Subject: Assembly and magnetizing cell for holding magnets

We make small holding magnets at several plants and want to replace the manual benches with automated cells that assemble, magnetize and check them. We will take ten cells a year.

The product is a steel cup, 14 mm across and 8 mm high. A 13 x 5 mm unmagnetized magnet is pressed in with 500 N. Two 13 x 1 mm discs go on top, each a light press fit of 40 N. Every part needs a permanent code and a visual check. It must then be magnetized in at least 3 T, and its flux compared with a master part. Good parts and rejects must leave separately. All four components arrive loose. We need one finished part every 8 seconds. Anything that picks up a part should hold 50 g, for later variants.

The floor space is 4.2 x 3.2 m with doors and lids shut, and the whole cell may weigh 2.2 t. Everything comes in through a door 2.5 m wide. We supply 400 V three-phase, up to 8 kW, compressed air at 6 bar and a connection for fume extraction.

Operators must be able to refill components while the cell runs. Nobody beside it may need protective equipment. Guard distances follow ISO 13857 and ISO 13855.

We are aiming at 260,000 euros a cell. You build special machines in small numbers, so please plan no moulds, patterns or dies. Your plate cutting bed is 1,250 mm wide, which we assume also sets a limit.

# The design

**Eight jobs in eight seconds**

Each part needs a cup placed, a magnet placed, a 500 N press stroke, two discs, a code, a picture and a transfer to magnetizing. One robot doing these in turn has about a second for each, so the jobs must run side by side.

I consider a line of carriers and a dial. A line needs a return path and a locator at every station. On a dial, one indexing cam locates every nest, so I take the dial. It has twelve nests on a 980 mm circle, 254 mm apart. Eight carry the jobs, and the gaps leave room for posts and sensors.

The dial is 1,030 mm across and 20 mm thick, in aluminium, about 44 kg. With its nests it has 6.2 kg m² of inertia. The cam shaft turns at 70 rpm and moves the dial during 270 degrees, so a step takes 0.64 s. That needs about 6.2 x 5.5 x 0.524 / 0.64² = 44 N m plus friction, against the indexer's 200 N m. In steel it would need nearly three times as much.

**Getting it through the door and on to the floor**

The whole cell won't pass a 2.5 m door in one piece, so it stands as four floor units: a main cabinet, two bowl feeders and a magnetizing module. The cabinet is the widest, at about 2.05 m with its end track fitted.

The cabinet and side module frames are welded 60 x 60 x 4 mm tube, and the feeder stands 40 x 40 x 4 mm. The main table is 20 mm steel, about 540 kg. At 30 mm it would add 270 kg and take my estimate of 1,950 kg past 2.2 t. It is 1,850 x 1,900 mm, too wide for the cutting bed, so I split it into plates 780 and 1,120 mm deep. Dowels align both on one cross member.

The two disc bowls hang on brackets behind the table. On their own 615 mm stands, the cell would be more than 3.2 m deep.

**Feeding and placing**

Cups and magnets come from two large bowls along vibrating tracks 14.4 mm wide. The disc tracks have a covered slot 13.3 x 1.4 mm, which passes one disc but not two stacked. An air-driven finger holds back the second cup or magnet while the first is picked.

Air cylinders would be the cheapest way to carry the parts. But each disc handler needs three positions: over the track, over the nest with its suction pad, and over the nest with its tamping pin, 40 mm aside. I use ball screws with 10 mm lead and one 400 W servo size for all four handlers. At 500 mm/s the screw turns at 3,000 rpm, about the motor's rated speed. The motor gives 1.27 x 2π x 0.9 / 0.01 = 718 N. The heaviest head, about 12 kg, needs 60 N to reach that speed in 0.1 s, so the motors are generously sized.

A 10 mm suction pad at 0.6 bar vacuum pulls 4.7 N, and 50 g weighs 0.5 N. The tamper has a 16 mm bore and gives 100 N at 0.5 MPa. A 10 mm bore gives 39 N, just short of the 40 N fit.

**Pressing without hurting the indexer**

A 40 mm cylinder gives 628 N at 0.5 MPa. A 32 mm one gives 402 N and fails. Pressing on an unsupported dial would put 628 x 0.49 = 308 N m of tilt on the indexer. An anvil post therefore stands under the press nest, its pad set 0.05 mm below the dial.

The press upright is 120 x 25 mm steel. The punch is 127.5 mm from its middle, so the upright bends with 80 N m and the punch moves by about 0.14 mm. Aluminium would triple that.

**Marking inside metal**

A 20 W fibre laser writes the code without ink or contact. Clear guards pass its light, so the beam needs metal round it. A telescopic steel cover runs from the scan head to a shroud plate, and the beam reaches the part through a 20 mm hole. The nests pass in a groove under the plate, with 2 mm over the part, and a hose draws the fume from the groove. Focus travels 300 mm, which takes the cover from 44 to 344 mm, within its 40 to 400 mm range. The hole limits the marking field, but the part is only 14 mm across.

**Two lanes, one pulse supply**

In a magnetizing lane the shuttle, coil, probe, carriage, lift and swing arm need about 5.1 s of bare movement. Charging 4 kJ at 4 kW takes another second, before gripping, settling and measuring. One lane has little reserve in 8 s, so I build two, and each gets 16 s. They share one pulse supply with two outputs, as a second would add 4 kW.

The coil has eight turns over 40 mm. At 17 kA it gives about 3.4 T in the middle and 3.2 T at 7 mm off, the far end of the part. Seven turns would fall below 3 T. Former, sleeve, plug and arm are phenolic laminate, which insulates the winding and carries no induced current.

A toothed-belt gantry serves both lanes over 706 mm. Its roughly 3 kg carriage needs 18 N to reach 600 mm/s in 0.1 s, and the drive gives 75 N. A search coil reads the flux, and a gate on the outlet chute sends each part to the tray or the reject box.

**Keeping people out, and parts coming in**

The frame and a hood over the side module are glazed in 6 mm polycarbonate and enclose one room. A hand at 1,600 mm/s covers 480 mm in a 0.3 s stop. That is more than the distance from a door to the nearest axis, so the four doors stay locked until the drives stand still and the capacitors are empty. All four bowls are outside the guard.

**What ten a year allows**

With no moulds or dies, guard posts and bars are sawn from extruded profile, and cable brackets are cut and folded. Most tool plates are milled, and motor covers and bins are printed. Motors, slides, guides, laser, cameras, bowls, indexer and pulse supply are bought.

Cables rise through holes in the tables. They hang in free rolling loops between the posts and the moving heads.

**Building and servicing it**

The main frame comes first, then its supplies and tables, indexer and dial. Each handler is built on the bench, set true to its nest, and then reamed and dowelled. Such pieces stay a pair, so a spare foot must be reamed again. The guard's posts and sills go up before the handlers. Its roof and panes, the feeders and the doors come last. Larger repairs mean unscrewing a fixed pane.

**Check against the brief**

- 8 s a part: to be tested. The moves add up to 6.9 s, but the long ones run near full speed with no allowance for acceleration. The magnet handler's 142 mm lift also needs longer than its share: 0.47 s at 300 mm/s, where one upstroke has 0.3 s. The cycle must be planned again with real accelerations and gripping times before release.
- 500 N press: met, 628 N. Discs, 40 N: met, 100 N.
- 50 g: met. The pads pull with nine times the weight. Where an arm holds the part sideways, a friction of 0.5 still gives about 2.3 N against 0.5 N. The grippers press with 25 N.
- 3 T: 3.2 T calculated, to be tested.
- Code, visual check, flux check and separate outlets: provided; their reliability is to be tested. The flux check needs the closest look, as the part passes at least 50 mm above the search coil. Still to be worked out is a taller post that brings the coil nearer and stays clear of the gripper. The model doesn't have this post yet.
- Floor 4.2 x 3.2 m: met, 3.70 x 2.83 m over feet, bowls and boxes.
- 2.5 m door: met, about 2.05 m.
- 2.2 t: 1,950 kg estimated, to be weighed.
- 8 kW: to be tested. The rated loads add up to about 8.7 kW, but the bowls run only to refill and the servos only in bursts. The controller holds the two 400 W bowls while the capacitors charge, which leaves 8.7 - 0.8 = 7.9 kW. That counts the motors at their output, so their losses come on top. The highest intake must be worked out first, and the charging slowed if it passes 8 kW. The 24 V supply is also close, at an estimated 9.5 A of 10 A. Unless the data sheets show less, it must be a size larger.
- Air at 6 bar: met, as the forces above need only 5 bar.
- Fume extraction: a hose is provided. Whether your extractor draws enough through its 7 mm port is still to be worked out.
- Refilling while running: met.
- No protective equipment: to be tested. Laser leakage must be measured on the first cell. Noise isn't shown either: the level from bowls and air exhausts must be estimated from the suppliers' data before the design is released, then measured, also with a lid open for refilling.
- ISO 13855: the locked doors answer it; the release is to be tested.
- ISO 13857: missed at the outlet, where about 32 mm stays open over the chute. The smooth end of a 25 W belt lies behind it, and this needs a risk assessment. Before release, the chute must get a fixed cover that keeps fingers from the belt as the standard asks. Still to be worked out is how it clears the sorting gate, which stands 6 mm above the chute's walls. The model doesn't have this cover yet. Under the chute, the gate's solenoid and lead pass through a slot 20 mm high, about 85 mm from the belt, where the standard asks 120 mm. Before release, this slot must be closed round them, which the model doesn't show yet either.
- 260,000 euros: not costed. Quotes for the bought units and a price for the made parts must come before any release. Sawn profiles, printed covers, the shared pulse supply and bought units help to keep the price down.
- No moulds, patterns or dies: missed as drawn. The screw modules and the laser column have profile sections that must be found in stock before release, or they would need a die. Failing that, the module sections must be milled from bar and the column screwed together from plates, which costs machining time. These forms are still to be worked out, and the model doesn't have them yet.
- 1,250 mm bed: met. The widest table plate is 1,120 mm.

design.py (build123d, millimetres) builds the pieces and their assembly, and ends with product, the parts list, where each made piece names the folder of its shop programs. Its other words: bodies: what moves as one, the first standing still; joins: how the copies of a body hold; joints: a tree, each at 0 in the pose drawn; stops: copies that meet at the end of a range; couples: gears, screws, belts and cables; springs: their two ends; cables: drawn only; order: each copy with the way it comes from, and how far; show: about six seconds of the product at work; yearly: how many are made in a year; spec: the ratings, loads, sizes and flows of such a product; drives: what moves each axis; tools: tool points with their payload; tolerances: datums, sizes and fits that matter, by piece. Part 1 of 8:

FILE: design.py
"""Rotary magnetizer assembly cell: twelve-nest dial, four screw handlers, press, laser, two bowl feeders and a two-lane magnetizing module."""

import math
from collections import defaultdict, namedtuple
from contextlib import contextmanager

from build123d import *


Size = namedtuple("Size", "x y z")  # a piece's envelope, centred on its origin
Slide = namedtuple("Slide", "x y z bore stroke")  # body of a guided air slide
Thread = namedtuple("Thread", "pitch core clear sink head key")
Cable = namedtuple("Cable", "d finish cores", defaults=[1])
Slot = namedtuple("Slot", "cell mouth lip wide flank floor deep core corner screw")  # a T-slot profile series
Window = namedtuple("Window", "x z wide high")  # an opening or a notch in a pane


class Round(namedtuple("Round", "outside inside mouth", defaults=[(), None])):
    """A turned piece along z, centred on its origin: (diameter, length) of each step from the bottom up, outside and inside.
    mouth: the chamfer at the top of the bore, if it is other than a lead-in."""

    x = y = property(lambda self: max(d for d, _ in self.outside))
    z = property(lambda self: sum(length for _, length in self.outside))


class Pane(namedtuple("Pane", "xs zs windows", defaults=[()])):
    """A clear sheet seen from outside, in the axes of its side of the cell: its left and right edge, its lower and upper edge, and its windows."""

    x = property(lambda self: self.xs[1] - self.xs[0])
    y = property(lambda self: PANE_T)
    z = property(lambda self: self.zs[1] - self.zs[0])
    middle = property(lambda self: Vector(sum(self.xs) / 2, 0, sum(self.zs) / 2))


X, Y, Z = Vector(1, 0, 0), Vector(0, 1, 0), Vector(0, 0, 1)
CUT = Mode.SUBTRACT

# ---- Standards
METRIC = {  # ISO coarse threads, ISO 273 clearance holes, ISO 4762 heads
    3: Thread(0.5, 2.5, 3.4, 6.5, 5.5, 2.5),
    4: Thread(0.7, 3.3, 4.5, 8, 7, 3),
    5: Thread(0.8, 4.2, 5.5, 10, 8.5, 4),
    6: Thread(1, 5, 6.6, 11, 10, 5),
    8: Thread(1.25, 6.8, 9, 14, 13, 6),
    10: Thread(1.5, 8.5, 11, 18, 16, 8),
    16: Thread(2, 14, 17.5, 26, 24, 14),
}
BUTTON_HEAD = {3: (5.7, 2), 4: (7.6, 2.5), 5: (9.5, 3), 6: (10.5, 4), 8: (14, 5), 10: (17.5, 6)}  # ISO 7380: across, key
SCREW_LENGTHS = {  # those that the builder stocks
    "Cap screw": {3: (12, 16, 20), 4: (8, 12, 16, 20, 30), 5: (12, 16, 20, 30, 45, 80), 6: (16, 20, 30, 40), 8: (20, 25, 35, 90), 10: (35,)},
    "Button screw": {3: (8,), 4: (10,), 6: (16,), 8: (20,)},
}
SET_SCREW_L, SHAFT_FLAT = 8, 0.5  # the depth of the flat under a set screw
FOOT_DOWELS = {6: 20, 8: 24}  # ISO 2338: the length for each diameter
PLATE_DOWEL, PLATE_DOWEL_OUT = 8, 8  # pressed into the tables and the dial: across, and how far it stands out
SLIDING_DOWEL_HOLE = PLATE_DOWEL + 0.03
LEAD_IN = 0.5  # chamfer on bores, spigots and shaft ends
PLATE_CHAMFER = 0.5  # on the cut edges of plates that are too large to tumble
RUNNING = 0.05  # play a side inside bought units
SLOT_40 = Slot(40, 8.2, 3.5, 20, 7, 9, 12.5, 6.8, 5, 8)
SLOT_30 = Slot(30, 6.2, 2.5, 15, 5.5, 7, 9.5, 5, 3.6, 6)

# ---- Ratings and working heights
AIR_WORKING, AIR_LINE = 0.5, 0.6  # MPa
PAYLOAD = 0.05  # kg at each tool
CABINET = Size(1850, 1900, 810)
SIDE_MODULE = Size(960, 1036, 750)
STAND = Size(615, 615, 600)
DIAL_CENTRE = Vector(-235, 10, CABINET.z)
NEST_RADIUS, NESTS = 490, 12
TRACK_FLOOR = 188  # nests and tracks carry the work so far above the table
PASSAGE = 14.4  # width of the large tracks and their pockets
NEST_BORE = 14.2
TRACK_DROP = 0.3  # a pocket lies so much lower than its track
OVERTRAVEL = 2  # an air stroke would go on so far: it ends on the work, and presses
SENSOR_BEAM = TRACK_FLOOR + 7  # on the cup's rim, just over the nest
TUBE_CORNER = 1.5  # outside radius of a hollow section, in walls
TUBE, TUBE_WALL = 60, 4  # wall
STAND_TUBE, STAND_WALL = 40, 4  # wall
PROFILE_EDGE, PROFILE_VOID = 1.5, 14
PANEL_T = 1.5

# ---- Main cabinet
LEG_BOTTOM, RAIL_BOTTOM = 86, 92
FOOT_PLATE = Size(TUBE, TUBE, 15)
MAIN_LEG = Size(TUBE, TUBE, 689)
MAIN_RAIL = Size(TUBE, TUBE, CABINET.x - 2 * TUBE)
BUTTON_RAIL = MAIN_RAIL
MAIN_END_RAIL = Size(TUBE, TUBE, CABINET.y - 2 * TUBE)
MAIN_TIE_RAIL = MAIN_END_RAIL
CROSS_MEMBER = MAIN_RAIL
MULLION = Size(TUBE, TUBE, 578)
CORNER_GUSSET = Size(130, 130, 12)
CORNER_GUSSET_TIP = 20
FOOT_STUD, FOOT_FLATS, FOOT_D, WIDE_FOOT_D = 16, 24, 68, 104
FOOT_LEVELS = (10, 22, 34, 130)  # rim, dome, hexagon, stud
FOOT_NUT_T = 8
FRONT_TABLE = Size(CABINET.x, 780, 20)  # the table is two plates, as the cutting bed is 1250 wide
CABLE_HOLE = 62
FRONT_HOLES = [(637, -510), (543, -510), (-605, -772)]
REAR_HOLES = [(442, 534), (362, 580), (-521, 795), (-618, 795), (-817, 128), (DIAL_CENTRE.X, DIAL_CENTRE.Y), (375, -60)]
REAR_TABLE = Size(CABINET.x, CABINET.y - FRONT_TABLE.y, FRONT_TABLE.z)
MOTOR_OPENING, MOTOR_OPENING_AT = 200, (-75, 205)  # under the dial
FRONT_DOOR = Size(831, 575, 18)
FINGER_SLOT, DOOR_SLOT_AT = (120, 25), (0, 237)
END_DOOR = Size(856, FRONT_DOOR.y, FRONT_DOOR.z)
DOOR_CATCH = Size(14, 16, 46)
DOOR_PULL = Size(126, 1.5, 31)  # its rim; the dish behind it closes the finger slot
DOOR_PULL_DEEP, DOOR_PULL_WALL, DOOR_LOCK_X = 20, 2, 45  # a screw in the dish's floor locks the door
DOOR_LUG = Size(30, 8, 66)  # takes the lock screw
DOOR_PIN, DOOR_PIN_OUT, DOOR_PINS = (5, 12), 2.8, (600, 11.5)  # the door's lower flange drops over two pins: their pitch and depth
RIVET_NUT = Round([(11, 10), (14, 3), (11, TUBE_WALL)], [(8, 10), (8.5, 7)])  # drawn as set, bulged behind the wall

# ---- Guard
GUARD_POST = Size(40, 40, 820)
GUARD_MID_POST = Size(40, 40, GUARD_POST.z - 80)
GUARD_FRONT_SILL = Size(40, 40, CABINET.x - 80)
GUARD_END_SILL = Size(40, 40, CABINET.y - 80)
GUARD_FRONT_RAIL = GUARD_FRONT_SILL
GUARD_END_RAIL = GUARD_END_SILL
GUARD_CROSSBAR = GUARD_END_SILL
GUARD_HALF_BAR = Size(40, 40, (GUARD_FRONT_SILL.z - 40) / 2)
CROSSING_STUD_L, MID_POST_SUNK = 80, 17

# ---- Feeders
STAND_BOTTOM = 68
STAND_FOOT_PLATE = Size(STAND_TUBE, STAND_TUBE, FOOT_PLATE.z)
STAND_LEG = Size(STAND_TUBE, STAND_TUBE, 507)
STAND_RAIL = Size(STAND_TUBE, STAND_TUBE, STAND.x - 2 * STAND_TUBE)
STAND_TOP = Size(STAND.x, STAND.y, 10)
STAND_TOP_HOLE, STAND_TOP_HOLE_AT = 30, (-225, 0)
STAND_PANEL = Size(STAND_RAIL.z, PANEL_T, 436)
STAND_DOOR = Size(STAND_PANEL.z - 3, STAND_RAIL.z - 4, FRONT_DOOR.z)
STAND_DOOR_SLOT_AT = (0, 230)
STAND_CATCHES = 440  # a catch near each corner of the door
STAND_TIE = Size(40, 168, 10)  # keeps the bowl's outlet in line and level with the track
STAND_TIES, STAND_TIE_INSET = 400, 18  # their pitch, and their screws from the back of the cabinet's rail
HOOD_POST = Size(30, 30, 550)
HOOD_SILL = Size(30, 30, 540)
HOOD_RAIL = HOOD_SILL
HOOD_PANEL = Size(558, 6, 508.5)  # it stands in the slots; its corners clear the screws
HOOD_PANEL_NOTCH = 24
HOOD_OUTLET_PANEL = HOOD_PANEL
HOOD_WINDOW, HOOD_WINDOW_Z = (46, 44), 119
OUTLET_OFFSET = 240  # from the bowl's axis to the track
LID_FRAME = Size(534, 534, 6)
LID_BORDER = 28
LID_PANEL = Size(498, 498, 3)
LID_STOP = Size(40, 12, 18)
LID_HANDLE = Size(130, 10, 35)
LID_HANDLE_BEND = 12
HINGE_LEAF = Size(60, 28, 5)
HINGE_KNUCKLE, HINGE_PIN, HINGE_RISE, LID_OPENS = 12, 6, 7, 100
HINGE_STOP = 20  # so far from the pin the stop bears on the open leaf
FEEDER_BASE = Size(400, 400, 135)  # floor plate, rubber feet and counterweight
FEEDER_FLOOR, FEEDER_FOOT, FEEDER_MASS_D = 8, (50, 25), 340
FEEDER_SPRING_PACK = Size(70, 50, 130)  # slanted leaves between two clamps
SPRING_LEAN, SPRING_PACK_T, SPRING_CLAMP = 36, 8, 24
FEEDER_MAGNET = Size(120, 90, FEEDER_SPRING_PACK.z - 1)  # core and winding, 1 mm under the armature
FEEDER_ARMATURE = Round([(320, 20)])
FEEDER_BOWL = Size(528, 528, 125)
BOWL_FLOOR_R, BOWL_WALL, BOWL_HUB, BOWL_LEDGE, BOWL_OUTLET = 170, 5, 24, 20, 179
BOWL_EXIT_Z, BOWL_STEP = 113, 0.8  # the track's height where it leaves the bowl, and how much higher the outlet lies
FEEDER_CONTROLLER = Size(150, 90, 70)

# ---- Dial and indexer
DIAL = Size(1030, 1030, 20)
DIAL_PILOT, DIAL_BOLT_CIRCLE = 122, 155
NEST_PLATE = Size(44, 44, 8)
NEST_SEAT = 16
NEST_INSERT = Round([(NEST_SEAT + 0.08, 7), (26, 8)], [(6, 9), (NEST_BORE, 6)])
WORKPIECE = Round([(14, 8)])  # a cup with a 1 mm floor, a 13 x 5 magnet and two 13 x 1 discs, drawn as one
# The press seats the magnet in the cup; the discs are a light press fit of 40 N, and each is pushed home by its tamper with 100 N
OPEN_WORKPIECE = Round(WORKPIECE.outside, [(0, 6), (13, 2)], 0.25)  # cup and magnet, before the discs; drawn as one
INDEXER_HOUSING = Size(330, 250, 135)  # oil bath, with a fixed hollow column in the turret
INDEXER_CENTRES, INDEXER_CAM_Z, INDEXER_BODY, INDEXER_BACK, INDEXER_FLANGE = 110, 2.5, 280, 175, 18
INDEXER_COLUMN, INDEXER_BORE, INDEXER_COLUMN_TOP, INDEXER_COLUMN_HOLES = 86, 42, 102, 56
INDEXER_ROOM, INDEXER_CAM_ROOM = (176, 100), (86, 80.2)
TURRET_SHAFT, CAM_SHAFT = 116, 25
TAPER_BEARING_W = 28  # a taper roller bearing at each end of the room, drawn as one with the housing
INDEXER_TURRET = Size(180, 180, 136)  # output flange, hub and twelve stud rollers
TURRET_FLANGE, TURRET_HUB, TURRET_HUB_Z, TURRET_ROLLER = 20, (128, 43.9), -20, (22, 80)
CAM_ENDS, CAM_HALF, CAM_RADII = (-240, 175), 40, (28.5, 39)
CAM_KEY_AT = -195
CAM_KEY = Size(50, 8, 7)  # DIN 6885 B; it comes in the cam shaft, and is drawn as one with it
WORM_BOX, WORM_CENTRES, WORM_FLANGE = Size(90, 140, 112), 50, (45, 55, 124)
DIAL_MOTOR_STEPS = [(50, -56, -60), (100, -60, -85), (156, -85, -290), (146, -290, -365)]  # neck, flange, stator, brake cowl
WORM_WHEEL_SHAFT = Size(40, 40, 90)  # hollow, with the worm wheel
WORM_WHEEL = (72, 24)
DWELL_CAM = Size(12, 60, 60)  # its lobe covers the switch during dwell
DWELL_CAM_HUB = 46
DWELL_SWITCH = Size(18, 84, 38)
BIN = Size(150, 180, 155)
BIN_MOUTH, BIN_FLOOR, BIN_LUG = 90, 5, 60
SENSOR_POST = Size(42, 45, SENSOR_BEAM + 10)
SENSOR_POST_T = 5
SHORT_SENSOR_POST = Size(SENSOR_POST.x, SENSOR_POST.y, 145)
NEST_SENSOR = Size(32, 12, 20)

# ---- Screw modules: x along the travel toward the motor, z out of the back
MODULE_WIDE, MODULE_WALLS, MODULE_FLOOR, MODULE_WALL, MODULE_LID = 110, 54, 10, 4, 60
SCREW_Y, SCREW_Z, RAIL_Y, BALL_LEAD = 20, 32, -21, 10
SHOULDER_BACK = 71  # from the base's motor end to the screw's shoulder
MODULE_GROOVES, COVER_GROOVES, GROOVE = (-15, 15), (-28, -20, 20, 28), (3, 1.2)
SHORT_BASE = Size(MODULE_WIDE, MODULE_WALLS, 430)
MIDDLE_BASE = Size(MODULE_WIDE, MODULE_WALLS, 515)
LONG_BASE = Size(MODULE_WIDE, MODULE_WALLS, 735)
IDLE_PLATE = Size(15, MODULE_WIDE, MODULE_LID)
IDLE_PLATE_CORNER, BEARING_RELIEF = 6, 20
SHORT_COVER = Size(76, 4, SHORT_BASE.z + IDLE_PLATE.x)
MIDDLE_COVER = Size(SHORT_COVER.x, SHORT_COVER.y, MIDDLE_BASE.z + IDLE_PLATE.x)
LONG_COVER = Size(SHORT_COVER.x, SHORT_COVER.y, LONG_BASE.z + IDLE_PLATE.x)
MOTOR_PLATE = Size(12, MODULE_WIDE, 64)  # takes a 60 mm servo face: pilot 50, bolt circle 70
SERVO_PILOT, SERVO_CIRCLE, SENSOR_WAY, SENSOR_WAY_AT = 50, 70, 8, (-44, 22)
BEARING_BLOCK = Size(20, 100, MODULE_LID - MODULE_FLOOR)
BEARING_CAP = Size(4, 42, 42)
BEARING_CAP_BORE = 22
BEARING_NIP = 0.6  # the pair stands so far out of its seat, so that the cap clamps the narrowest rings too
MODULE_DOWEL, RAIL_PIN_OUT = (5, 12), 3.5  # the rail is pushed against two pins that stay under its block
MODULE_SPINE = Size(564, 20, MODULE_WIDE)  # stiffens the long module's overhang against twisting
SLIDER = Size(70, 100, 60)  # sits on the rail's block and holds the ball nut; its two wings pass the cover
SLIDER_TOP, SLIDER_WING, SLIDER_BOSS_Y = 72, 11, -2
MOTOR_COVER = Size(169, 116.6, 70.6)
MOTOR_COVER_WALL, MOTOR_COVER_VENT, MOTOR_COVER_GLAND = 3, (3, 60), (40, 18)  # the motor's plugs pass the slot
MOTOR_COVER_FLUTES = (84, 24)  # between the two flutes along each broad face, and along each narrow one
RAIL_HEIGHT, RAIL_PITCH, RAIL_WAIST, RAIL_TRACK, RAIL_SINK, BLOCK_HOLES = 28, 60, 11, (0, 4), 5.3, 26  # size 15 profile rail
SHORT_RAIL = Size(350, 15, 15)
MIDDLE_RAIL = Size(435, 15, 15)
LONG_RAIL = Size(655, 15, 15)
GANTRY_RAIL = Size(820, 15, 15)
SHUTTLE_RAIL = Size(160, 15, 15)
RAIL_BLOCK = Size(61.4, 34, 23.7)
BALL_SCREW_D, FIXED_JOURNAL, DRIVE_END = 16, (12, 36), (10, 15)
BALL_NUT, BALL_NUT_D, BALL_NUT_L, BALL_NUT_CIRCLE = Size(48, 40, 10), 28, 57, 38  # DIN 69051 flange
THRUST_OUTER_RING = Round([(28, 16)], [(17.1, 16)])
THRUST_INNER_RING = Round([(17, 16)], [(FIXED_JOURNAL[0], 16)])
TIE_SLEEVE = Size(10, 10, SHOULDER_BACK - THRUST_OUTER_RING.z + BEARING_NIP)
TIE_SLEEVE_WALL = 2
SCREW_LOCK_NUT = Round([(16.5, 6), (20, 8)], [(FIXED_JOURNAL[0], 14)])
BEARING_BORE, BEARING_D, BEARING_W, BEARING_RACE = 10, 26, 8, 15.1
BEARING_SEAT = BEARING_D - 0.02  # N7
SERVO_COUPLING = Round([(30, 34)], [(DRIVE_END[0], 16), (14, 18)])
SERVO_CASE = Size(60, 60, 125)  # flange, stator, encoder cap and two plugs
SERVO_SHAFT, MOTOR_FLANGE, SERVO_PLUG_D, SERVO_PLUGS = (14, 30), 8, 16, ((-50, 15), (-10, 27))
BUFFER_L = 20
LIMIT_SWITCH_L = 27  # the carriage passes 1 mm off

# ---- Handler posts
POST_FOOT = Size(155, 105, 15)
POST = Size(155, 15, 410)
POST_RIB = Size(15, 85, 385)
CABLE_TRAY = Size(72, 72, 55)
BRACKET_T = 3
CABLE_BRACKET = Size(80, 75, 137)

# ---- Air slides: they push along +x, and lie on their -z face
SLIDE_TABLE, SLIDE_END, SLIDE_RAIL = 10, 10, (12, 4)
SLIDE_MOUNT, SLIDE_TOOL = 0.6, (30, 24)  # pitch of the body's holes, in lengths up to 100, and of the table's
MINI_SLIDE = Slide(60, 34, 18, 10, 20)
SMALL_SLIDE = Slide(100, 44, 24, 16, 50)
MEDIUM_SLIDE = Slide(135, 44, 24, 16, 75)
TALL_SLIDE = Slide(290, 60, 40, 20, 150)
SHOCK_ABSORBER = (15, 52)

# ---- Handler heads
CARRIAGE_PLATE = Size(126, 12, 165)
BOX_SIDE = Size(10, 150, 95)
BOX_SIDE_TIP = 65
BOX_FRONT = Size(CARRIAGE_PLATE.x + 2 * BOX_SIDE.x, 10, 90)
PICK_ARM = Size(36, 96, 14)
TAMP_ARM = Size(36, 52, 10)
NOZZLE_L = 48
TUBE_FITTING_L = 14
TAMPING_PIN = Round([(12, NOZZLE_L + OVERTRAVEL + 1)])  # bears on a disc out to its rim
TURN_PLATE = Size(70, 10, 130)
TURN_SHELF = Size(70, 132, 10)  # takes a NEMA 23 face: pilot 38.1, holes 47.14 square
STEPPER_PILOT, STEPPER_HOLES = 38.1, 47.14
TURN_RIB = Size(10, 62, 100)
STEPPER_CASE = Size(57, 57, 120)
STEPPER_SHAFT, STEPPER_TAIL, STEPPER_BORE, STEPPER_FLAT = (8, 28), 10, 3, (2, 12)  # the hollow shaft stands out at both ends
TURN_NOZZLE = Round([(16, 39)], [(STEPPER_BORE, 25.2), (6, 0.8), (STEPPER_SHAFT[0], 13)])  # stops on the shaft's end, and carries a sprung pad
NOZZLE_RING = (4, 1)  # O-ring under the shaft's end, squeezed by a fifth
UNION_SEAL = Round([(16, 7)], [(9, 5), (STEPPER_SHAFT[0] - 0.4, 1), (9, 1)])  # its lip runs on the shaft's tail
UNION_CAP = Round([(36, 4), (22, 16)], [(UNION_SEAL.x, UNION_SEAL.z), (10, 5), (0, 8)])  # brings the vacuum into the turning shaft
UNION_SCREWS, STEPPER_LEADS = 29, (21, 26)
WIDE_CARRIAGE_PLATE = Size(182, 12, 275)
WIDE_CARRIAGE_PLATE_STEP = (82, 125)
CROSS_PLATE = Size(12, 180, 366)  # carries a slide on one face and the camera on the other
CAMERA_POST_W, CAMERA_SLOTS, RING_SLOTS, ADJUSTING_SLOT, CROSS_PLATE_ARM = 80, 26, 64, 5.5, 85
DRAG_ARM = Size(345, 140, 10)
DRAG_ARM_OUTLINE = [(0, 140), (0, 90), (110, 60), (110, 0), (345, 0), (345, 45), (70, 140)]
DRAG_ARM_WINDOW = (190, 14)
DRAG_RIB = Size(220, 10, 55)
DRAG_FINGER = Round([(14, 39)])
DRAG_PAD = [(10, 12), (5, 12)]  # body and sprung tip: it lands on top of a magnet with 3 N and takes it along by friction

# ---- Cameras
CAMERA = Size(29, 29, 42)
LENS_RINGS = [(26, 8), (33, 12), (30, 6), (33, 14), (28, 14)]
CAMERA_ARM = Size(56, 40, 36)
LARGE_RING_LIGHT = Round([(135, 24)], [(96, 24)])
SMALL_RING_LIGHT = Round([(95, 24)], [(52, 24)])
CAMERA_REACH = CAMERA_ARM.x + CAMERA.x / 2
LARGE_RING_HOLDER = Size(CAMERA_REACH + LARGE_RING_LIGHT.x / 2, LARGE_RING_LIGHT.x, 10)
SMALL_RING_HOLDER = Size(CAMERA_REACH + SMALL_RING_LIGHT.x / 2, SMALL_RING_LIGHT.x, 10)
CAMERA_PORTAL = Size(12, CAMERA_POST_W, 565)  # the track runs through its window
CAMERA_PORTAL_WINDOW = (46, 320)
CAMERA_POST = Size(12, CAMERA_POST_W, 490)
CAMERA_POST_RIB = Size(70, 12, 470)
CAMERA_POST_FOOT = Size(88, 140, 15)
BELT_CAMERA_POST = Size(12, CAMERA_POST_W, 375)

# ---- Tracks and separators
VIBRATOR_FOOT = Size(180, 170, 15)
VIBRATOR_STUD = Round([(12, 43)])
VIBRATOR_DECK = Size(140, 120, 12)
LINEAR_VIBRATOR = Size(140, 76, 98)
VIBRATOR_FLANGE = 10
SMALL_VIBRATOR_FOOT = Size(108, 124, 10)
SMALL_VIBRATOR_STUD = Round([(10, 90)])
SMALL_VIBRATOR_DECK = Size(100, 90, 10)
SMALL_LINEAR_VIBRATOR = Size(100, 62, 70)
TRACK_BED, SIGHT_SLOT = 20, 7  # so deep a bed puts the overhang's first mode over 190 Hz, for a 100 Hz drive
TRACK_FLARE = (25, 18)  # length and width of the mouth at the bowl
DISC_BED, DISC_SLOT = 8, (13.3, 1.4)  # under its cover the slot takes one layer of discs
LONG_TRACK = Size(581, 40, TRACK_BED + WORKPIECE.z + 1)
MIDDLE_TRACK = Size(510, LONG_TRACK.y, LONG_TRACK.z)
SHORT_TRACK = Size(150, 30, DISC_BED + DISC_SLOT[1])
SHORT_TRACK_COVER = Size(SHORT_TRACK.x, SHORT_TRACK.y, 2)
LONG_TRACK_COVER = Size(LONG_TRACK.x - TRACK_FLARE[0], LONG_TRACK.y, 2)
MIDDLE_TRACK_COVER = Size(MIDDLE_TRACK.x - TRACK_FLARE[0], LONG_TRACK.y, 2)
PEDESTAL_FOOT = Size(44, 100, 12)
SEPARATOR_BASE = Size(153, 260, 12)
PEDESTAL = Size(40, 50, 158)
PICK_BLOCK = Size(50, 50, 29)  # the track ends in its pocket; the escapement's finger enters from the side
FINGER_WAY = 8
DISC_BLOCK = Size(PICK_BLOCK.x, PICK_BLOCK.y, TRACK_FLOOR + DISC_SLOT[1] - PEDESTAL_FOOT.z - PEDESTAL.z)  # its pocket centres the first disc
DISC_POCKET, DISC_DUST_WAY, DISC_WINDOW = 13.1, 7, 14
DISC_COVER = Size(PICK_BLOCK.x, PICK_BLOCK.y, 2)  # keeps the second disc down while the first is lifted through its window
SHORT_GUIDE_PLATE = Size(150, 50, 8)
GUIDE_HOLE = 24
REJECT_DROP = 44  # from the nest out to the hole through which a bad part falls past the dial into its bin
LONG_GUIDE_PLATE = Size(440, 50, 8)
ESCAPEMENT_SHELF = Size(70, 110, 12)
ESCAPEMENT_FINGER = Size(34, 44 + OVERTRAVEL, 5)
ESCAPEMENT_FINGER_TIP, ESCAPEMENT_FINGER_HEEL = 6, 10
SEPARATOR_CHEEK = Size(125, 10, 60)
PROP_BASE = Size(70, 290, 12)
GUIDE_PROP = Size(15, 50, 187)
VACUUM_EJECTOR = Size(20, 150, 26)
FIBRE_AMPLIFIER = Size(30, 44, 36)
VALVE_GUARD = Size(170, 90, 215)  # shields the cables and tubes that rise through the table
VALVE_GUARD_HOLE = 44

# ---- Roller stand
ROLLER_FOOT = Size(142, 52, 15)
ROLLER_CHEEK = Size(12, 46, 160)
GUIDE_ROLLER_Z = (72, 154)
GUIDE_ROLLER = Round([(80, 20), (64, 18), (80, 20)], [(12.2, 58)])
ROLLER_PIN = Round([(12.04, 83)])

# ---- Small bowls
OUTRIGGER_BLOCK = Size(120, 40, FRONT_TABLE.z)
OUTRIGGER_PLATE = Size(160, 175, 15)
OUTRIGGER_SUNK = 18.5  # the block's screws into the table's edge
BOWL_FLANGE = Round([(86, 8), (58, 27)], [(40, 35)])
BOWL_POST = Round([(39.95, 205)])
SMALL_BOWL_DRIVE = Size(125, 125, 112)
SMALL_BOWL = Round([(185, 42)], [(0, 6), (130, 12), (154, 12), (178, 12)])  # stepped track inside
SMALL_BOWL_FOOT = -SMALL_BOWL.z / 2 - SMALL_BOWL_DRIVE.z
SMALL_BOWL_STUD = (10, SMALL_BOWL_FOOT - 15, SMALL_BOWL_FOOT)  # thread, from and to
SMALL_BOWL_LID = Round([(185, 3)])

# ---- Press
PRESS_FOOT = Size(150, 90, 15)
PRESS_UPRIGHT = Size(120, 25, 435)  # steel: it springs 0.14 mm at the punch under 630 N
PRESS_PLATE = Size(150, 190, 15)
PRESS_AXIS_Y, PRESS_RODS, BUSH_SEAT = 45, (116, 60), 18
GUIDE_BUSH = Round([(BUSH_SEAT - 0.05, 15), (30, 15)], [(12.1, 30)])
GUIDE_ROD = Round([(12, 267)])
PLATEN = Size(140, 84, 15)
PUSH_ROD = Round([(18, 170)])
PUNCH_PILOT, PUNCH_SCREW_SUNK = 3, 20  # so deep it sits in the platen, and its screw in it
PRESS_PUNCH = Round([(12.5, 29 + PUNCH_PILOT)])
PRESS_CYLINDER = Size(54, 54, 70)
PISTON, PRESS_BORE, PRESS_STROKE, PRESS_ROD, PRESS_ROD_OUT = 12, 40, 35, 16, 60
PRESS_GAP = 32  # from the punch to the seated magnet
ANVIL_POST = Round([(40, 125)])  # under the dial, so that the press's force goes past the indexer
ANVIL_PAD, ANVIL_STUD, ANVIL_GAP = (30, 12), 40, 0.05  # the pad is screwed up to a feeler gauge and locked

# ---- Laser marker
COLUMN_FOOT = Size(155, 220, 15)
COLUMN_OFFSET = 30
COLUMN = Size(60, 175, 555)
COLUMN_ROOM, COLUMN_PORTS, TONGUE_PITCH, FOCUS_RANGE, SADDLE_Z = (48, 106), (38, 159), 70, (-90, 210), 290
COLUMN_RIB = Size(62, 12, 150)
COLUMN_CAP = Size(COLUMN.x, COLUMN.y, 15)
NUT_BLOCK = Size(COLUMN_ROOM[0] - 0.4, COLUMN_ROOM[1] - 0.4, 70)  # slides in the column
TONGUE = Size(7, 16, 60)
SADDLE = Size(25, 130, 110)
LASER_SHELF = Size(130, 230, 12)
FOCUS_SCREW = Round([(BEARING_BORE, 10), (16, COLUMN.z), (BEARING_BORE, 45)])
HANDWHEEL = Size(100, 100, 42)
HANDWHEEL_RIM, HANDWHEEL_HUB, HANDWHEEL_HANDLE = (76, 22), 28, (22, 62)
CLAMP_KNOB = Round([(6, 35), (14, 8), (30, 12)])  # under the laser
LASER_BODY = Size(110, 458, 132)
LASER_NECK, LASER_CAP = (48, 96), 18
LASER_AXIS_Z, LASER_BASE_SEAM = -10, 16  # the beam's height from the middle; the seam of the base plate
LASER_FLANGE, LASER_FLANGE_SCREWS = Size(70, 6, 80), (54, 64)  # on each end cap, and where the neck meets the head
LASER_GLAND = ((34, 12), (22, 18))  # the fibre's gland and its boot: across, and how far out
LASER_WINDOW, LASER_WINDOW_Z = (64, 18), 45  # sunk panel in the front cap
SUNK_HEAD = (7, 1.5)  # screw heads that lie sunk in bought housings: across and deep
SEAM = (1.2, 0.8)  # wide and deep
SCAN_HEAD = Size(128, 152, 130)
SCAN_HEAD_BEVEL, LASER_LENS = (58, 42), (90, 36, 21)  # lens: across, long, behind the middle
SCAN_HEAD_SCREWS, SCAN_HEAD_BACK = (112, -52), 10  # pitch and height of the cover's screws; the back plate

# ---- Unloader
PROFILE_FOOT = Size(112, 90, 15)
UNLOAD_POST = Size(80, 80, 515)
UNLOAD_BEAM = Size(80, 80, 97)
UNLOAD_PLATE = Size(130, 15, 100)
HANGER = Size(90, 10, 125)
ROTARY_ACTUATOR = Size(50, 50, 48)
ROTARY_ACTUATOR_SHAFT, ROTARY_ACTUATOR_PINION = 12, (22, 16)
ROTARY_FLANGE = Size(42, 42, 7.5)
UNLOAD_ARM = Size(114, 20, 28)
ARM_HEEL = 22
GANTRY_ARM = Size(135, UNLOAD_ARM.y, UNLOAD_ARM.z)

# ---- Side module
SIDE_LEG = Size(TUBE, TUBE, 637)
SIDE_RAIL = Size(TUBE, TUBE, SIDE_MODULE.x - 2 * TUBE)
SIDE_END_RAIL = Size(TUBE, TUBE, SIDE_MODULE.y - 2 * TUBE)
SIDE_TIE_RAIL = SIDE_END_RAIL
SIDE_CROSS_MEMBER = SIDE_RAIL
PANEL_STRIP = Size(24, 4, 510)
SIDE_PANEL = Size(SIDE_RAIL.z - 4, PANEL_T, 522)
GRIP_CUTOUT, GRIP_Z = (134, 40), 205
SIDE_END_PANEL = Size(SIDE_END_RAIL.z - 4, PANEL_T, SIDE_PANEL.z)
PANEL_GRIP = Size(140, 2, 46)
PANEL_GRIP_DEEP = 12
SIDE_TABLE = Size(SIDE_MODULE.x, SIDE_MODULE.y, 12)
SIDE_CENTRE = Vector(-1465, -65, 0)
SIDE_HOLE, SIDE_HOLES = 40, [(-1096, 74), (-1502, 74), (-1282, -295), (-1688, -295), (-1799, -450), (-1462, -160), (-1068, -260)]
TIE_SPACER = Round([(30, 60)])

# ---- Gantry
GANTRY_POST = Size(80, 80, 618)
GANTRY_TOP = Size(745, 80, 15)
GANTRY_BEAM = Size(980, 15, 150)  # the idler is drawn along its slots to tension the belt
IDLER_SCREWS, IDLER_DROP = 18, 35
GANTRY_STOP = Size(20, 46, 24)  # carries a rubber buffer
GANTRY_SPACER = Size(80, 29, 52)
GANTRY_PLATE = Size(80, 10, 200)
BELT_JAW = Size(76, 8, 34)  # holds fifteen of the belt's teeth, with its back on the gantry plate
BELT_PITCH, BELT_TOOTH = 5, (3.2, 2.1)
GANTRY_CABLE_BRACKET = Size(80, 175, 135)
GANTRY_CABLE_BRACKET_T = 4
GANTRY_MOTOR_PLATE = Size(60, 64, 10)  # takes a 40 mm servo face: pilot 30, bolt circle 46
PULLEY_OUT, SMALL_SERVO_PILOT, SMALL_SERVO_CIRCLE = 36.5, 30, 46
IDLER_PLATE = Size(44, 52, 10)
GANTRY_SERVO_CASE = Size(42, 42, 105)
SMALL_SERVO_SHAFT, SMALL_SERVO_PLUGS = (8, 35), (-35, 0)
PULLEY_D, PULLEY_CENTRES, TOOTHED_BELT_W, TOOTHED_BELT_T = 38, 885, 15, 1.5  # belt and pulleys are drawn without their teeth
DRIVE_PULLEY = Round([(24, 9), (43, 1.5), (PULLEY_D, 17), (43, 1.5)], [(SMALL_SERVO_SHAFT[0], 29)])
IDLER_AXLE = Round([(16, 9.9), (12, 20.2), (16, 2)])
IDLER_PULLEY = Round([(43, 1.5), (PULLEY_D, 17), (43, 1.5)], [(12.1, 20)])
TOOTHED_BELT = Size(PULLEY_CENTRES + PULLEY_D + 2 * TOOTHED_BELT_T, PULLEY_D + 2 * TOOTHED_BELT_T, TOOTHED_BELT_W)

# ---- Magnetizing lanes
SHUTTLE_BASE = Size(70, 225, 12)
SHUTTLE_FOOT = Size(50, 62, 10)
SHUTTLE_COLUMN = Size(40, 14, 116)
SHUTTLE_TOP = Size(70, 70, 10)
SHUTTLE_NEST = Round([(60, 8), (22, 21)], [(5, 26), (PASSAGE, 3)])
SHUTTLE_LUG = Size(50, 12, 22)
CYLINDER_BRACKET = Size(56, 10, 50)
SHUTTLE_AXIS = 36
SHUTTLE_CYLINDER = Size(40, 40, 125)
SHUTTLE_BORE, SHUTTLE_STROKE, SHUTTLE_ROD, SHUTTLE_ROD_OUT, SHUTTLE_TAIL, SHUTTLE_KNOB = 25, 85, 10, 194.5, -185, (30, 55)
HEAD_POST_FOOT = Size(48, 112, 15)
HEAD_POST = Size(40, 80, 440)
HEAD_PLATE = Size(10, 80, 160)
COIL_ARM = Size(90, 56, 10)  # insulates the coil from the slide
COIL_FORMER = Round([(56, 4), (27, 41)], [(23, 30), (14, 15)])
COIL_SLEEVE = Round([(56, 41)], [(35.6, 41)])  # the winding is potted solid in it
COIL_TAIL_WAY, COIL_TAILS = (12, 17.5), (20, 5.5)  # a round groove up its bore passes both tails: across, off centre; their radius and pitch
COIL_TERMINAL = Size(20, 48, 24)  # clamps both tails and the cable's end
COIL_WINDING = Round([(35.2, 40)], [(27.2, 40)])  # water-cooled copper tube, drawn as the ring that it fills once potted
COIL_WIRE, COIL_WIRE_WALL, COIL_TURNS = 4, 1, 8  # 0.5 mm of glass tape and epoxy parts the turns
COIL_PLUG = Round([(20, 4), (13.9, 14.5)])  # keeps the work down in the pulse; no iron, so the magnet doesn't cling to it
PROBE_POST = Size(80, 80, 298)
PROBE_PLATE = Size(185, 12, 60)
PROBE_HOLDER = Size(70, 28, 94)
HALL_PROBE_L = 52
SEARCH_COIL_POST = Size(15, 50, 138)
SEARCH_COIL_FOOT = Size(70, 60, 12)
SEARCH_COIL_HOLDER = Size(100, 80, 10)
SEARCH_COIL = Round([(76, 20)], [(56, 20)])
CARRY_BASE = Size(87, 330, 12)
RODLESS_GUIDE = Size(87, 281, 44)  # two end plates, two guide rods and the tube
RODLESS_GUIDE_END, RODLESS_GUIDE_RODS, CARRY_STROKE = 18, ((-29, 12), (0, 18), (29, 12)), 175
RODLESS_CARRIAGE = Size(RODLESS_GUIDE.x, 70, 44)
CARRY_SADDLE = Size(RODLESS_GUIDE.x, 70, 10)
CARRY_UPRIGHT = Size(56, 12, 147)
LIFT_SHELF = Size(50, 50, 10)  # on the lift, under the rotary actuator
SWING_ARM = Size(48, 145, 10)
GRIPPER = Size(38, 50, 22)  # with its fixed finger
FINGER, GRIPPER_OPEN, GRIPPER_STROKE = Size(5, 50, 20), 7.1, 4
JAW_SHUT = WORKPIECE.x - GRIPPER_OPEN - OVERTRAVEL

# ---- Conveyor
ROLLER_CENTRES, ROLLER_Z = 775, 173
CROWN = [(39.4, 20), (40, 54), (39.4, 20)]  # keeps the belt in the middle
CONVEYOR_BASE = Size(835, 124, 10)
TAKE_UP_BLOCK = Size(72, 20, 24)  # inside each tail post; a jack screw draws it along to tension and track the running belt
TAKE_UP, TAKE_UP_SLOT_X, TAKE_UP_SCREWS, JACK_Z = (-4, 10), -16, (12, 26), 17  # its travel; pitch of its clamping screws and of those into the post
JACK_BAR = Size(10, 96, 26)
POST_SCREWS, POST_SPACING, TENSION_SLOT = 28, 108, 6
ROLLER_POST = Size(50, 12, 187)
CONVEYOR_SIDE = Size(715, 12, 181)
BELT_BED = Size(700, 96, 10)
HEAD_CHEEK = Size(160, 10, 187)
BELT_GUIDE = Size(150, 61, 4)  # the pair brings each part to the middle: 18 apart under the ring light
BELT_GUIDE_TAPER = 120
DRIVE_ROLLER = Round([(BEARING_BORE + 0.01, 10), (14, 1), *CROWN, (14, 1), (BEARING_BORE + 0.01, 32)])
TAIL_ROLLER = Round([(BEARING_BORE + 0.01, 10), (14, 1), *CROWN, (14, 1), (BEARING_BORE + 0.01, 10)])
CONVEYOR_BELT = Size(ROLLER_CENTRES + 44, 90, 44)
BELT_MOTOR_FOOT = Size(90, 50, 12)
BELT_MOTOR_PLATE = Size(90, 12, 206)
BELT_GEARMOTOR = Size(80, 80, 125)
BELT_MOTOR_SHAFT = (10, 32)
BELT_COUPLING = Round([(38, 36)], [(10, 36)])
CHUTE = Size(130, 96, 22)
CHUTE_T, GATE_AT = 2, 40
CHUTE_BRACKET = Size(34, 10, 44)
GATE_SOLENOID = Size(34, 34, 24)
GATE_PILLAR_L = 30  # keeps the solenoid's iron away from the sliding magnets
SORTING_GATE = Size(101, 18, 24)  # a wedge that points up the chute from its hub
GATE_TIP, GATE_SHAFT = 4, 5
TRAY_BAR = Size(18, 130, 35)
GOOD_TRAY = Size(125, 105, 30)
TRAY_WALL = 5
REJECT_BOX = Size(135, 160, 150)
REJECT_BOX_MOUTH = (75, 55)

# ---- Controls
BACKPLATE = Size(1100, 4, 680)
SHELF = Size(800, 560, 4)
DIN_RAIL = Size(1000, 7.5, 35)
CABLE_DUCT = Size(1000, 60, 40)
DUCT_SLOT, DUCT_SLOTS, PANEL_LUG = (10, 7), 99, 15  # pitch and width of the slots
ISOLATOR = Size(60, 70, 130)  # outside, behind the end feeder
BREAKER = Size(54, 76, 84)
BRANCH_BREAKERS = Size(270, BREAKER.y, BREAKER.z)
BELT_RELAY = Size(18, 92, 80)
CONTACTOR = Size(45, 92, 80)
SAFETY_RELAY = Size(45, 115, 100)
POWER_SUPPLY = Size(63, 114, 125)
CONTROLLER = Size(300, 80, 100)
TERMINAL_ROW = Size(160, 48, 60)
SERVO_DRIVE = Size(45, 150, 190)
STEPPER_DRIVE = Size(34, 110, 150)
INVERTER = Size(80, 140, 180)
VIBRATOR_CONTROLLER = Size(90, 110, 170)
VALVE_TERMINAL = Size(300, 70, 110)
VALVES, VALVE_PITCH = 18, 14
LASER_SOURCE = Size(420, 400, 180)
CASE_FLANGE = 20
VISION_COMPUTER = Size(300, 260, 130)
PULSE_SUPPLY = Size(500, 420, 480)
COIL_COOLER = Size(280, 420, 400)
STOP_BOX = Size(90, 40, 52)  # one on each side of the cell
STOP_KEY_X, RESET_KEY_X, RESET_KEY = -11, 22, (16, 6)  # the small key asks for the doors, and resets once they are shut
AIR_SERVICE_UNIT = Size(50, 56, 190)
BOX_LUG = (13, 4)  # long and thick
DOOR_EARTH_Z = 380
LIGHT_BOARD = Size(110, 70, 1.6)  # switches the four ring lights
LIGHT_BOARD_HOLES, LIGHT_INLET_X, LIGHT_CHANNELS, LIGHT_OUTPUT_Y, LIGHT_INPUT_Y = (100, 60), -40, (-15, 1, 17, 33), 26, -22
LIGHT_PLUG_PITCH = 2.5  # JST XH
BOARD_PILLAR_L = 10
EARTH_STUD_L = 14
SUPPLY_CABLE, MOTOR_LEAD, SIGNAL_LEAD = Cable(14,"grey rubber"), Cable(6,"grey rubber"), Cable(3,"grey rubber")
MAINS_WIRE, EARTH_WIRE, PULSE_LEAD, FIBRE = Cable(4,"black rubber"), Cable(4,"green rubber"), Cable(12,"black rubber"), Cable(8,"grey rubber")
WIRE_PAIR = Cable(1.6,"grey rubber", 2)
COIL_TAIL = Cable(COIL_WIRE,"copper")
AIR_HOSE, AIR_TUBE, FEED_HOSE = Cable(8,"#c8ccd8 plastic"), Cable(4,"#c8ccd8 plastic"), Cable(10,"clear")  # twin tubes and the flat feed hose are drawn round
WATER_HOSE = Cable(10,"#3060c0 rubber")
CABLE_BEND, CABLE_PITCH, DROP_HOLE = 3.5, 7, 13  # bend radius in diameters
SIDE_TRUNK, FLOOR_TRUNK, ON_TABLE, SIDE_DROP = 656, 40, 12, (-1120, -400)  # heights of the runs, and where they leave the side module
GROMMET = Round([(DROP_HOLE, 8), (18, 2)], [(8, 10)])  # drawn as squeezed in its hole
CABLE_CLAMP_RISE, CABLE_CLAMP_BORE = 14, 15
MAINS_PLUG = Round([(57, 46), (72, 12), (62, 70), (36, 30)])

# ---- Places and pitches: main cabinet
SHELF_X = 430
TABLE_SCREW_INSET = 45
TABLE_DOWEL_X, TABLE_DOWEL_Y = CROSS_MEMBER.z / 2 - 60, TUBE / 4  # each way from the middle of the seam
TABLE_DOWEL_SLOT = (3, PLATE_DOWEL + 0.1)  # travel and width: the right dowel only squares its plate
SEAM_SCREW_HOLE = 10  # ISO 273 coarse for M8, as the two screws stand far apart
STOP_BOX_X = -815  # at the front by the side module, and at the rear by the laser
STOP_BOXES = (STOP_BOX_X, 90, -STOP_BOX_X)  # along the front, the right end and the rear
SIDE_STOP_BOX = -170  # beside the trays
SERVICE_LEVELS = (655, 330)  # isolator, air service unit
SERVICE_PORTS = 24  # in and out
TABLE_EARTH_X = -700

# ---- Places and pitches: control panel
BACKPLATE_Z = 100
DUCT_LEVELS = (480, 700)
DUCT_SCREW_HOLE = 5  # wide for M4, as the two screws stand far apart
DIN_LEVELS = (590, 190)
DEVICE_GAP, RAIL_GAP = 20, 5
DRIVE_LEVEL = 340

# ---- Places and pitches: door
DOOR_INSET = 6
CATCH_DROP = 60  # under the upper rail

# ---- Places and pitches: guard sides
SILL_SCREW_INSET = 200

# ---- Places and pitches: feeder stand
STAND_RAIL_BOTTOM = 74
STAND_INSET = 4
CONTROLLER_Y = -215

# ---- Places and pitches: bowl feeder
SPRING_RADIUS = 125

# ---- Places and pitches: hood
HOOD_SCREW_INSET = 80
HANDLE_INSET = 10
HINGE_X = 185
HINGE_SCREWS = 40

# ---- Places and pitches: feeders
FRONT_FEEDER = (-475, -1368, 0)
END_FEEDER = (1296, -475, 0)
FEEDER_WAY_IN = 200

# ---- Places and pitches: indexer
WORM_SCREWS = (28, 98)
INDEXER_SCREWS = 140
INDEXER_DOWEL_AT = Vector(INDEXER_HOUSING.x / 2 - 12, -INDEXER_SCREWS / 4)  # on each flange, midway between its screws
INDEXER_DOWEL_SLOT = (2, SLIDING_DOWEL_HOLE)  # travel and width, in one flange of the housing and in the turret

# ---- Places and pitches: dial
NEST_SCREWS = 30
DIAL_DOWEL_ANGLE = 60
OPEN_NESTS = (0, 1, 9, 10, 11)  # from the first handler to the press

# ---- Places and pitches: table fittings
BINS = [(-252, -465), (205, -222), (-739, -278)]

# ---- Places and pitches: nest sensors
SENSOR_POSTS = [(-140, -580, 270, 1), (-112, -525, 250, 1), (190, -355, 180, 1), (262, -352, 212, 1), (50, -290, 210, 0)]

# ---- Places and pitches: roller stand
ROLLER_STAND = (393, -882)

# ---- Places and pitches: small bowls
SMALL_BOWLS = (-163, 292)
SMALL_BOWL_OUT = 101  # the bowls shake clear of the rear pane
BOWL_FLANGE_SCREWS = 73
FEED_HOSE_DROP, OVER_SILL = 8, SLOT_40.cell + ON_TABLE  # the hose under the bowl's rim, the lead over the table

# ---- Places and pitches: screw module
SWITCH_LEAD = 32
BUFFER_Z = 46
BEARING_BLOCK_SCREWS = (-25, 44)
MOTOR_PLATE_SCREWS = (-42, -22)
TIE_BOLT_Y = -37
BEARING_BLOCK_DOWELS, IDLE_PLATE_DOWELS, MOTOR_PLATE_DOWELS = (-35, -3), (-30, 30), (-32, 35)
COVER_SCREWS = 20

# ---- Places and pitches: handler
POST_BACK = 93
RIB_SCREWS = 200
MODULE_Z = 380
MODULE_SCREWS = (110, 72)
SPINE_SCREWS = (-240, -40, 160, 270)  # a pair at each place
TRAY_Z = 460
FOOT_SCREWS = 55
LOOM_CLAMPS = (62, 200)

# ---- Places and pitches: cable bracket
BRACKET_Z = 587

# ---- Places and pitches: box head
HEAD_BOTTOM = 315
PICK_SLIDE_Z = 311
ARM_NOSE = 10
BOX_TOP = 408
TAMP_OFFSET = 40

# ---- Places and pitches: turning tool
TURN_PLATE_SCREWS = 39

# ---- Places and pitches: turn head
TURN_SLIDE_Z = 345
LOW_SHELF = 330

# ---- Places and pitches: camera set
CAMERA_SCREWS = 20

# ---- Places and pitches: camera head
WIDE_PLATE_LEAD = 72
TALL_SLIDE_Z = 424
CROSS_PLATE_Z = 355
HEAD_CAMERA_Z = 679
HEAD_RING_Z = 372
FINGER_INSET = 15
DRAG_RIB_Y = 23

# ---- Places and pitches: pick place
FIBRE_Z = TRACK_FLOOR + 2

# ---- Places and pitches: large feed
VIBRATOR_OFFSET = 20
TRACK_GAP = 1
TRACK_SCREWS = 100
DISC_TRACK_SCREWS = (60, 22)
TRACK_SHOULDERS = 28
PORTAL_INSET = 14
TRACK_CAMERA_Z = 554
TRACK_RING_Z = 255

# ---- Places and pitches: small feed
SMALL_VIBRATOR_X = 692

# ---- Places and pitches: wide pick
PROP_X = 712
SEPARATOR_SIDE = 55

# ---- Places and pitches: loading stations
PICK_RADIUS = 590
FRONT_VIBRATOR_X = 810
A_BACK = 225
A_END = 775
B_PICK = 880
END_VIBRATOR_X = 1020
B_BACK = 211
B_END = 1063
B_CARRIAGE = 795
LOOM_DETOUR = 55  # the loom passes in front of its post
BOX_BACK = 175
BOX_END = 763
BOX_CARRIAGE = 547

# ---- Places and pitches: press
BUSH_SCREWS = 24
UPRIGHT_OFFSET = 15
PRESS_ANGLE = 30

# ---- Places and pitches: laser marker
COLUMN_AT = (-762, 615)
LASER_Z = 345
COLUMN_SCREWS = 100
LASER_AT = (112, 20)
FOCUS_LEAD = 4
FIBRE_BEND = 55  # the fibre turns down inside the rear door

# ---- Places and pitches: dial camera
DIAL_CAMERA_Z = 468
DIAL_RING_Z = 274

# ---- Places and pitches: flipping tool
HANGER_DROP = 58
ROTARY_SCREWS = 28
VACUUM_PORT = 13

# ---- Places and pitches: unloader
UNLOAD_POST_AT = (-6, -262)
FLIP_OFFSET = 44
UNLOAD_SLIDE_Z = 430 - OVERTRAVEL

# ---- Places and pitches: side cabinet
TIE_PITCH = 760
SIDE_VALVES_X = 250
SIDE_TABLE_SCREWS = 440

# ---- Places and pitches: gantry
GANTRY_POSTS = (-1710, -1045)
GANTRY_Y = -467
GANTRY_PIVOT = -968
BEAM_END = -837
GANTRY_RAIL_Z = 615
GANTRY_RANGE = (-702, 4)

# ---- Places and pitches: shuttle
SHUTTLE_NEST_SCREWS = 44
SHUTTLE_SCREWS = 90

# ---- Places and pitches: coil head
HEAD_POST_X = 93
HEAD_SLIDE_TOP = 461
PULSE_CLAMPS, PULSE_DROP = (72, -40), (160, 54, 150)

# ---- Places and pitches: flux probe
PROBE_POST_AT = (-212, 105)
PROBE_SLIDE_X = -121
SEARCH_COIL_Y = 82

# ---- Places and pitches: belt loader
CARRY_START = 125
CARRY_BORE = 15
CARRY_DOWELS = (16, 210, 200)  # between the rods: aside, along and pitch
SWING_RADIUS = 168
GRIPPER_BORE = 8
LIFT_SHELF_SCREWS = (42, 20)

# ---- Places and pitches: conveyor
CONVEYOR_SCREWS = 460
BELT_CAMERA_X = -318
BELT_CAMERA_TOP = 517
BELT_CAMERA_Z = 482
BELT_RING_Z = 286

# ---- Places and pitches: sorter
CHUTE_START = (-411, 0, 170)
CHUTE_SCREWS, CHUTE_BRACKET_Z = (8, 22), 168
GATE_SCREWS = 24  # under the gate and behind it, out of the parts' way
GATE_RANGE = (-25, 25)  # its tip lies 6 mm from either wall, and shuts that side
GATE_LEAD_X = -310

# ---- Places and pitches: trays
TRAY_BAR_Y = 15
TRAY_SPLIT = 0  # under the gate's hub
TRAY_TOP = 40
TRAY_SCREWS = 60

# ---- Places and pitches: side module
LANES = (-1212, -1618)
COIL_Y = -150
CONVEYOR_AT = (-1509, 370, 0)

# ---- Guard panes: clear polycarbonate on the frame's outer faces, and in the slots of its roof
PANE_T, PANE_CORNER = 6, 4
PANE_LAP, PANE_ROOM = 10, 2  # on a corner post's flat or into a slot; round what a pane is notched for
PANE_SCREW, PANE_HOLE = 6, 7  # the holes let a pane grow
GUARD_DOOR_W, DOOR_GAP = 480, 3
PANE_LEVELS = (CABINET.z + PANE_ROOM, CABINET.z + GUARD_POST.z - PANE_ROOM)
ROOF_LEVEL = CABINET.z + GUARD_POST.z - (SLOT_40.cell + SLOT_40.mouth) / 2  # the lower lip of the rails' slots
FRONT_EDGE, END_EDGE = GUARD_FRONT_SILL.z / 2 + PANE_LAP, GUARD_END_SILL.z / 2 + PANE_LAP
CROSSBAR_EDGE = SLOT_40.cell / 2 - PANE_LAP
TRACK_WINDOW = Window(-235, 994, 48, 40)  # a large track shakes freely in it
DRAG_WINDOW = Window(-231, 1126, 72, 320)  # for B's drag arm at the end of its travel
MOTOR_WINDOW = Window(-56, 1190, 78, 124)  # B's motor cover fills it
B_LEAD_WINDOW, C_LEAD_WINDOW = Window(-47, 1110, 20, 60), Window(383, 1130, 20, 104)
OUTRIGGER_NOTCHES = [Window(-x, CABINET.z, OUTRIGGER_PLATE.x + 2 * PANE_ROOM, 2 * (OUTRIGGER_PLATE.z + PANE_ROOM)) for x in SMALL_BOWLS]
FRONT_PANE = Pane((-FRONT_EDGE, FRONT_EDGE - GUARD_DOOR_W - DOOR_GAP), PANE_LEVELS, [TRACK_WINDOW])
END_PANE = Pane((-END_EDGE, END_EDGE - GUARD_DOOR_W - DOOR_GAP), PANE_LEVELS, [DRAG_WINDOW, MOTOR_WINDOW, B_LEAD_WINDOW])
REAR_PANE = Pane(FRONT_PANE.xs, PANE_LEVELS, [C_LEAD_WINDOW, *OUTRIGGER_NOTCHES])
LEFT_PANE = Pane((535, END_EDGE), PANE_LEVELS)  # one at each end, with holes for either wall of the side hood
FRAME_SCREWS, LEFT_PANE_INSET = (-860, -445, -30, 385), 60  # along the sill and the rail
ROOF_EDGES, ROOF_NOTCH = ((CROSSBAR_EDGE, FRONT_EDGE), (CROSSBAR_EDGE, END_EDGE)), 2 * (PANE_LAP + PANE_ROOM)
ROOF_PANE = Pane(*ROOF_EDGES, [Window(x, y, ROOF_NOTCH, ROOF_NOTCH) for x in ROOF_EDGES[0] for y in ROOF_EDGES[1]])
DRAG_COVER_RIM, DRAG_COVER_CORNER = 16, 10
DRAG_COVER = Size(DRAG_WINDOW.wide + 2 * DRAG_COVER_RIM, 25, DRAG_WINDOW.high + 2 * DRAG_COVER_RIM)

# ---- Side hood: clear sheets on corner blocks; with the guard frame it shuts in one room
SIDE_LEFT = SIDE_CENTRE.X - SIDE_MODULE.x / 2
HOOD_FRONT, HOOD_REAR, HOOD_RIGHT = -670, 560, -CABINET.x / 2 - PANE_T  # clear of the shuttles' knobs and the belt camera's screws
HOOD_LEVELS = (SIDE_MODULE.z - 15, ROOF_LEVEL)
HOOD_FLOOR_LAP = 16  # on the side table
CORNER_BLOCK, CORNER_SCREW_Z = Size(25, 25, 52), 5  # it also backs a hinge leaf; its two pane screws pass each other
CORNER_BLOCK_LEVELS, CORNER_BLOCK_PITCH = (900, 1450), 600  # up the corners; along the roof and the floor
HOOD_DOOR_LAP = 8  # the door shuts on a block of the roof and one of the floor
HOOD_DOOR_X = (SIDE_LEFT + HOOD_RIGHT + CORNER_BLOCK_PITCH - CORNER_BLOCK.z - GUARD_DOOR_W) / 2 + HOOD_DOOR_LAP
HOOD_DOOR_Z = (SIDE_MODULE.z + PANE_T + ROOF_LEVEL) / 2
HOOD_DOORWAY = Window(HOOD_DOOR_X, ROOF_LEVEL, GUARD_DOOR_W + 2 * DOOR_GAP, 2 * (ROOF_LEVEL - HOOD_DOOR_Z + DOOR_GAP) + FRONT_PANE.z)
CHUTE_WINDOW, SOLENOID_WINDOW = Window(-CONVEYOR_AT[1], 913, 122, 60), Window(-337, 820, 108, 20)
TRAY_NOTCH = Window(-350, SIDE_MODULE.z, 290, 2 * (TRAY_TOP + PANE_ROOM))
SIDE_HOOD_FRONT = Pane((SIDE_LEFT, HOOD_RIGHT), HOOD_LEVELS, [HOOD_DOORWAY])
SIDE_HOOD_REAR = Pane((-HOOD_RIGHT, -SIDE_LEFT), HOOD_LEVELS)
SIDE_HOOD_END = Pane((-HOOD_REAR - PANE_T, PANE_T - HOOD_FRONT), HOOD_LEVELS, [CHUTE_WINDOW, SOLENOID_WINDOW, TRAY_NOTCH])
SIDE_HOOD_ROOF = Pane((SIDE_LEFT - PANE_T, PANE_LAP - CABINET.x / 2), (HOOD_FRONT - PANE_T, HOOD_REAR + PANE_T),
    [Window(PANE_LAP - CABINET.x / 2, end * LEFT_PANE.middle.X, ROOF_NOTCH + 2 * PANE_T + PANE_SCREW, LEFT_PANE.x + 2 * PANE_ROOM) for end in (-1, 1)])
SIDE_HOOD_FLOOR = Pane((SIDE_LEFT, -CABINET.x / 2 - PANE_ROOM), (HOOD_FRONT, HOOD_REAR),
    [Window(SIDE_LEFT, SIDE_CENTRE.Y, 2 * (SIDE_MODULE.x - HOOD_FLOOR_LAP), SIDE_MODULE.y - 2 * HOOD_FLOOR_LAP),
    Window(GANTRY_POSTS[1], GANTRY_Y, PROFILE_FOOT.x + 2 * PANE_ROOM, PROFILE_FOOT.y + 2 * PANE_ROOM),
    Window(SIDE_LEFT, CONVEYOR_AT[1] + TRAY_BAR_Y, 2 * (TRAY_BAR.x + PANE_ROOM), TRAY_BAR.y + 2 * PANE_ROOM)])
HOOD_END_SCREWS, HOOD_TABLE_PITCH, GAP_FLOOR_PITCH, HOOD_FLOOR_INSET = (-185, 185, 555), 440, 340, 7  # screws into the side table

# ---- Guard doors: each is locked shut until the drives stand still
GUARD_DOOR = Pane((0, GUARD_DOOR_W), PANE_LEVELS)
DOOR_HINGE_INSET, HINGE_REACH = 100, 16.5  # from the door's ends; from the pin to the screws. The hinges are set to 1 N m
DOOR_STILE, DOOR_STILE_INSET = Size(20, 10, 680), 28  # stiffens the door's free edge
DOOR_SWITCH, DOOR_SWITCH_LUG = Size(48, 28, 140), (22, 6)  # the lugs: long and thick
DOOR_SWITCH_SCREWS, DOOR_SWITCH_SLOT = 120, 15
DOOR_SWITCH_MOUTH, DOOR_SWITCH_SOCKET = Size(28, 20, 14), (12, 12)  # the socket takes an M12 plug
DOOR_STRIKER, STRIKER_BALL = Size(20, 6, 140), (10, 6, 12)  # the ball, its neck, and how far its middle stands out
SWITCH_CABLE = Cable(5, "grey rubber")  # eight cores: supply, two channels in and out, release and signal
SWITCH_CABLE_IN, FRAME_SWITCH_DROP, HOOD_SWITCH_DROP = 80, (-145, 0), (0, 100)  # behind the door, and from there to the grommet
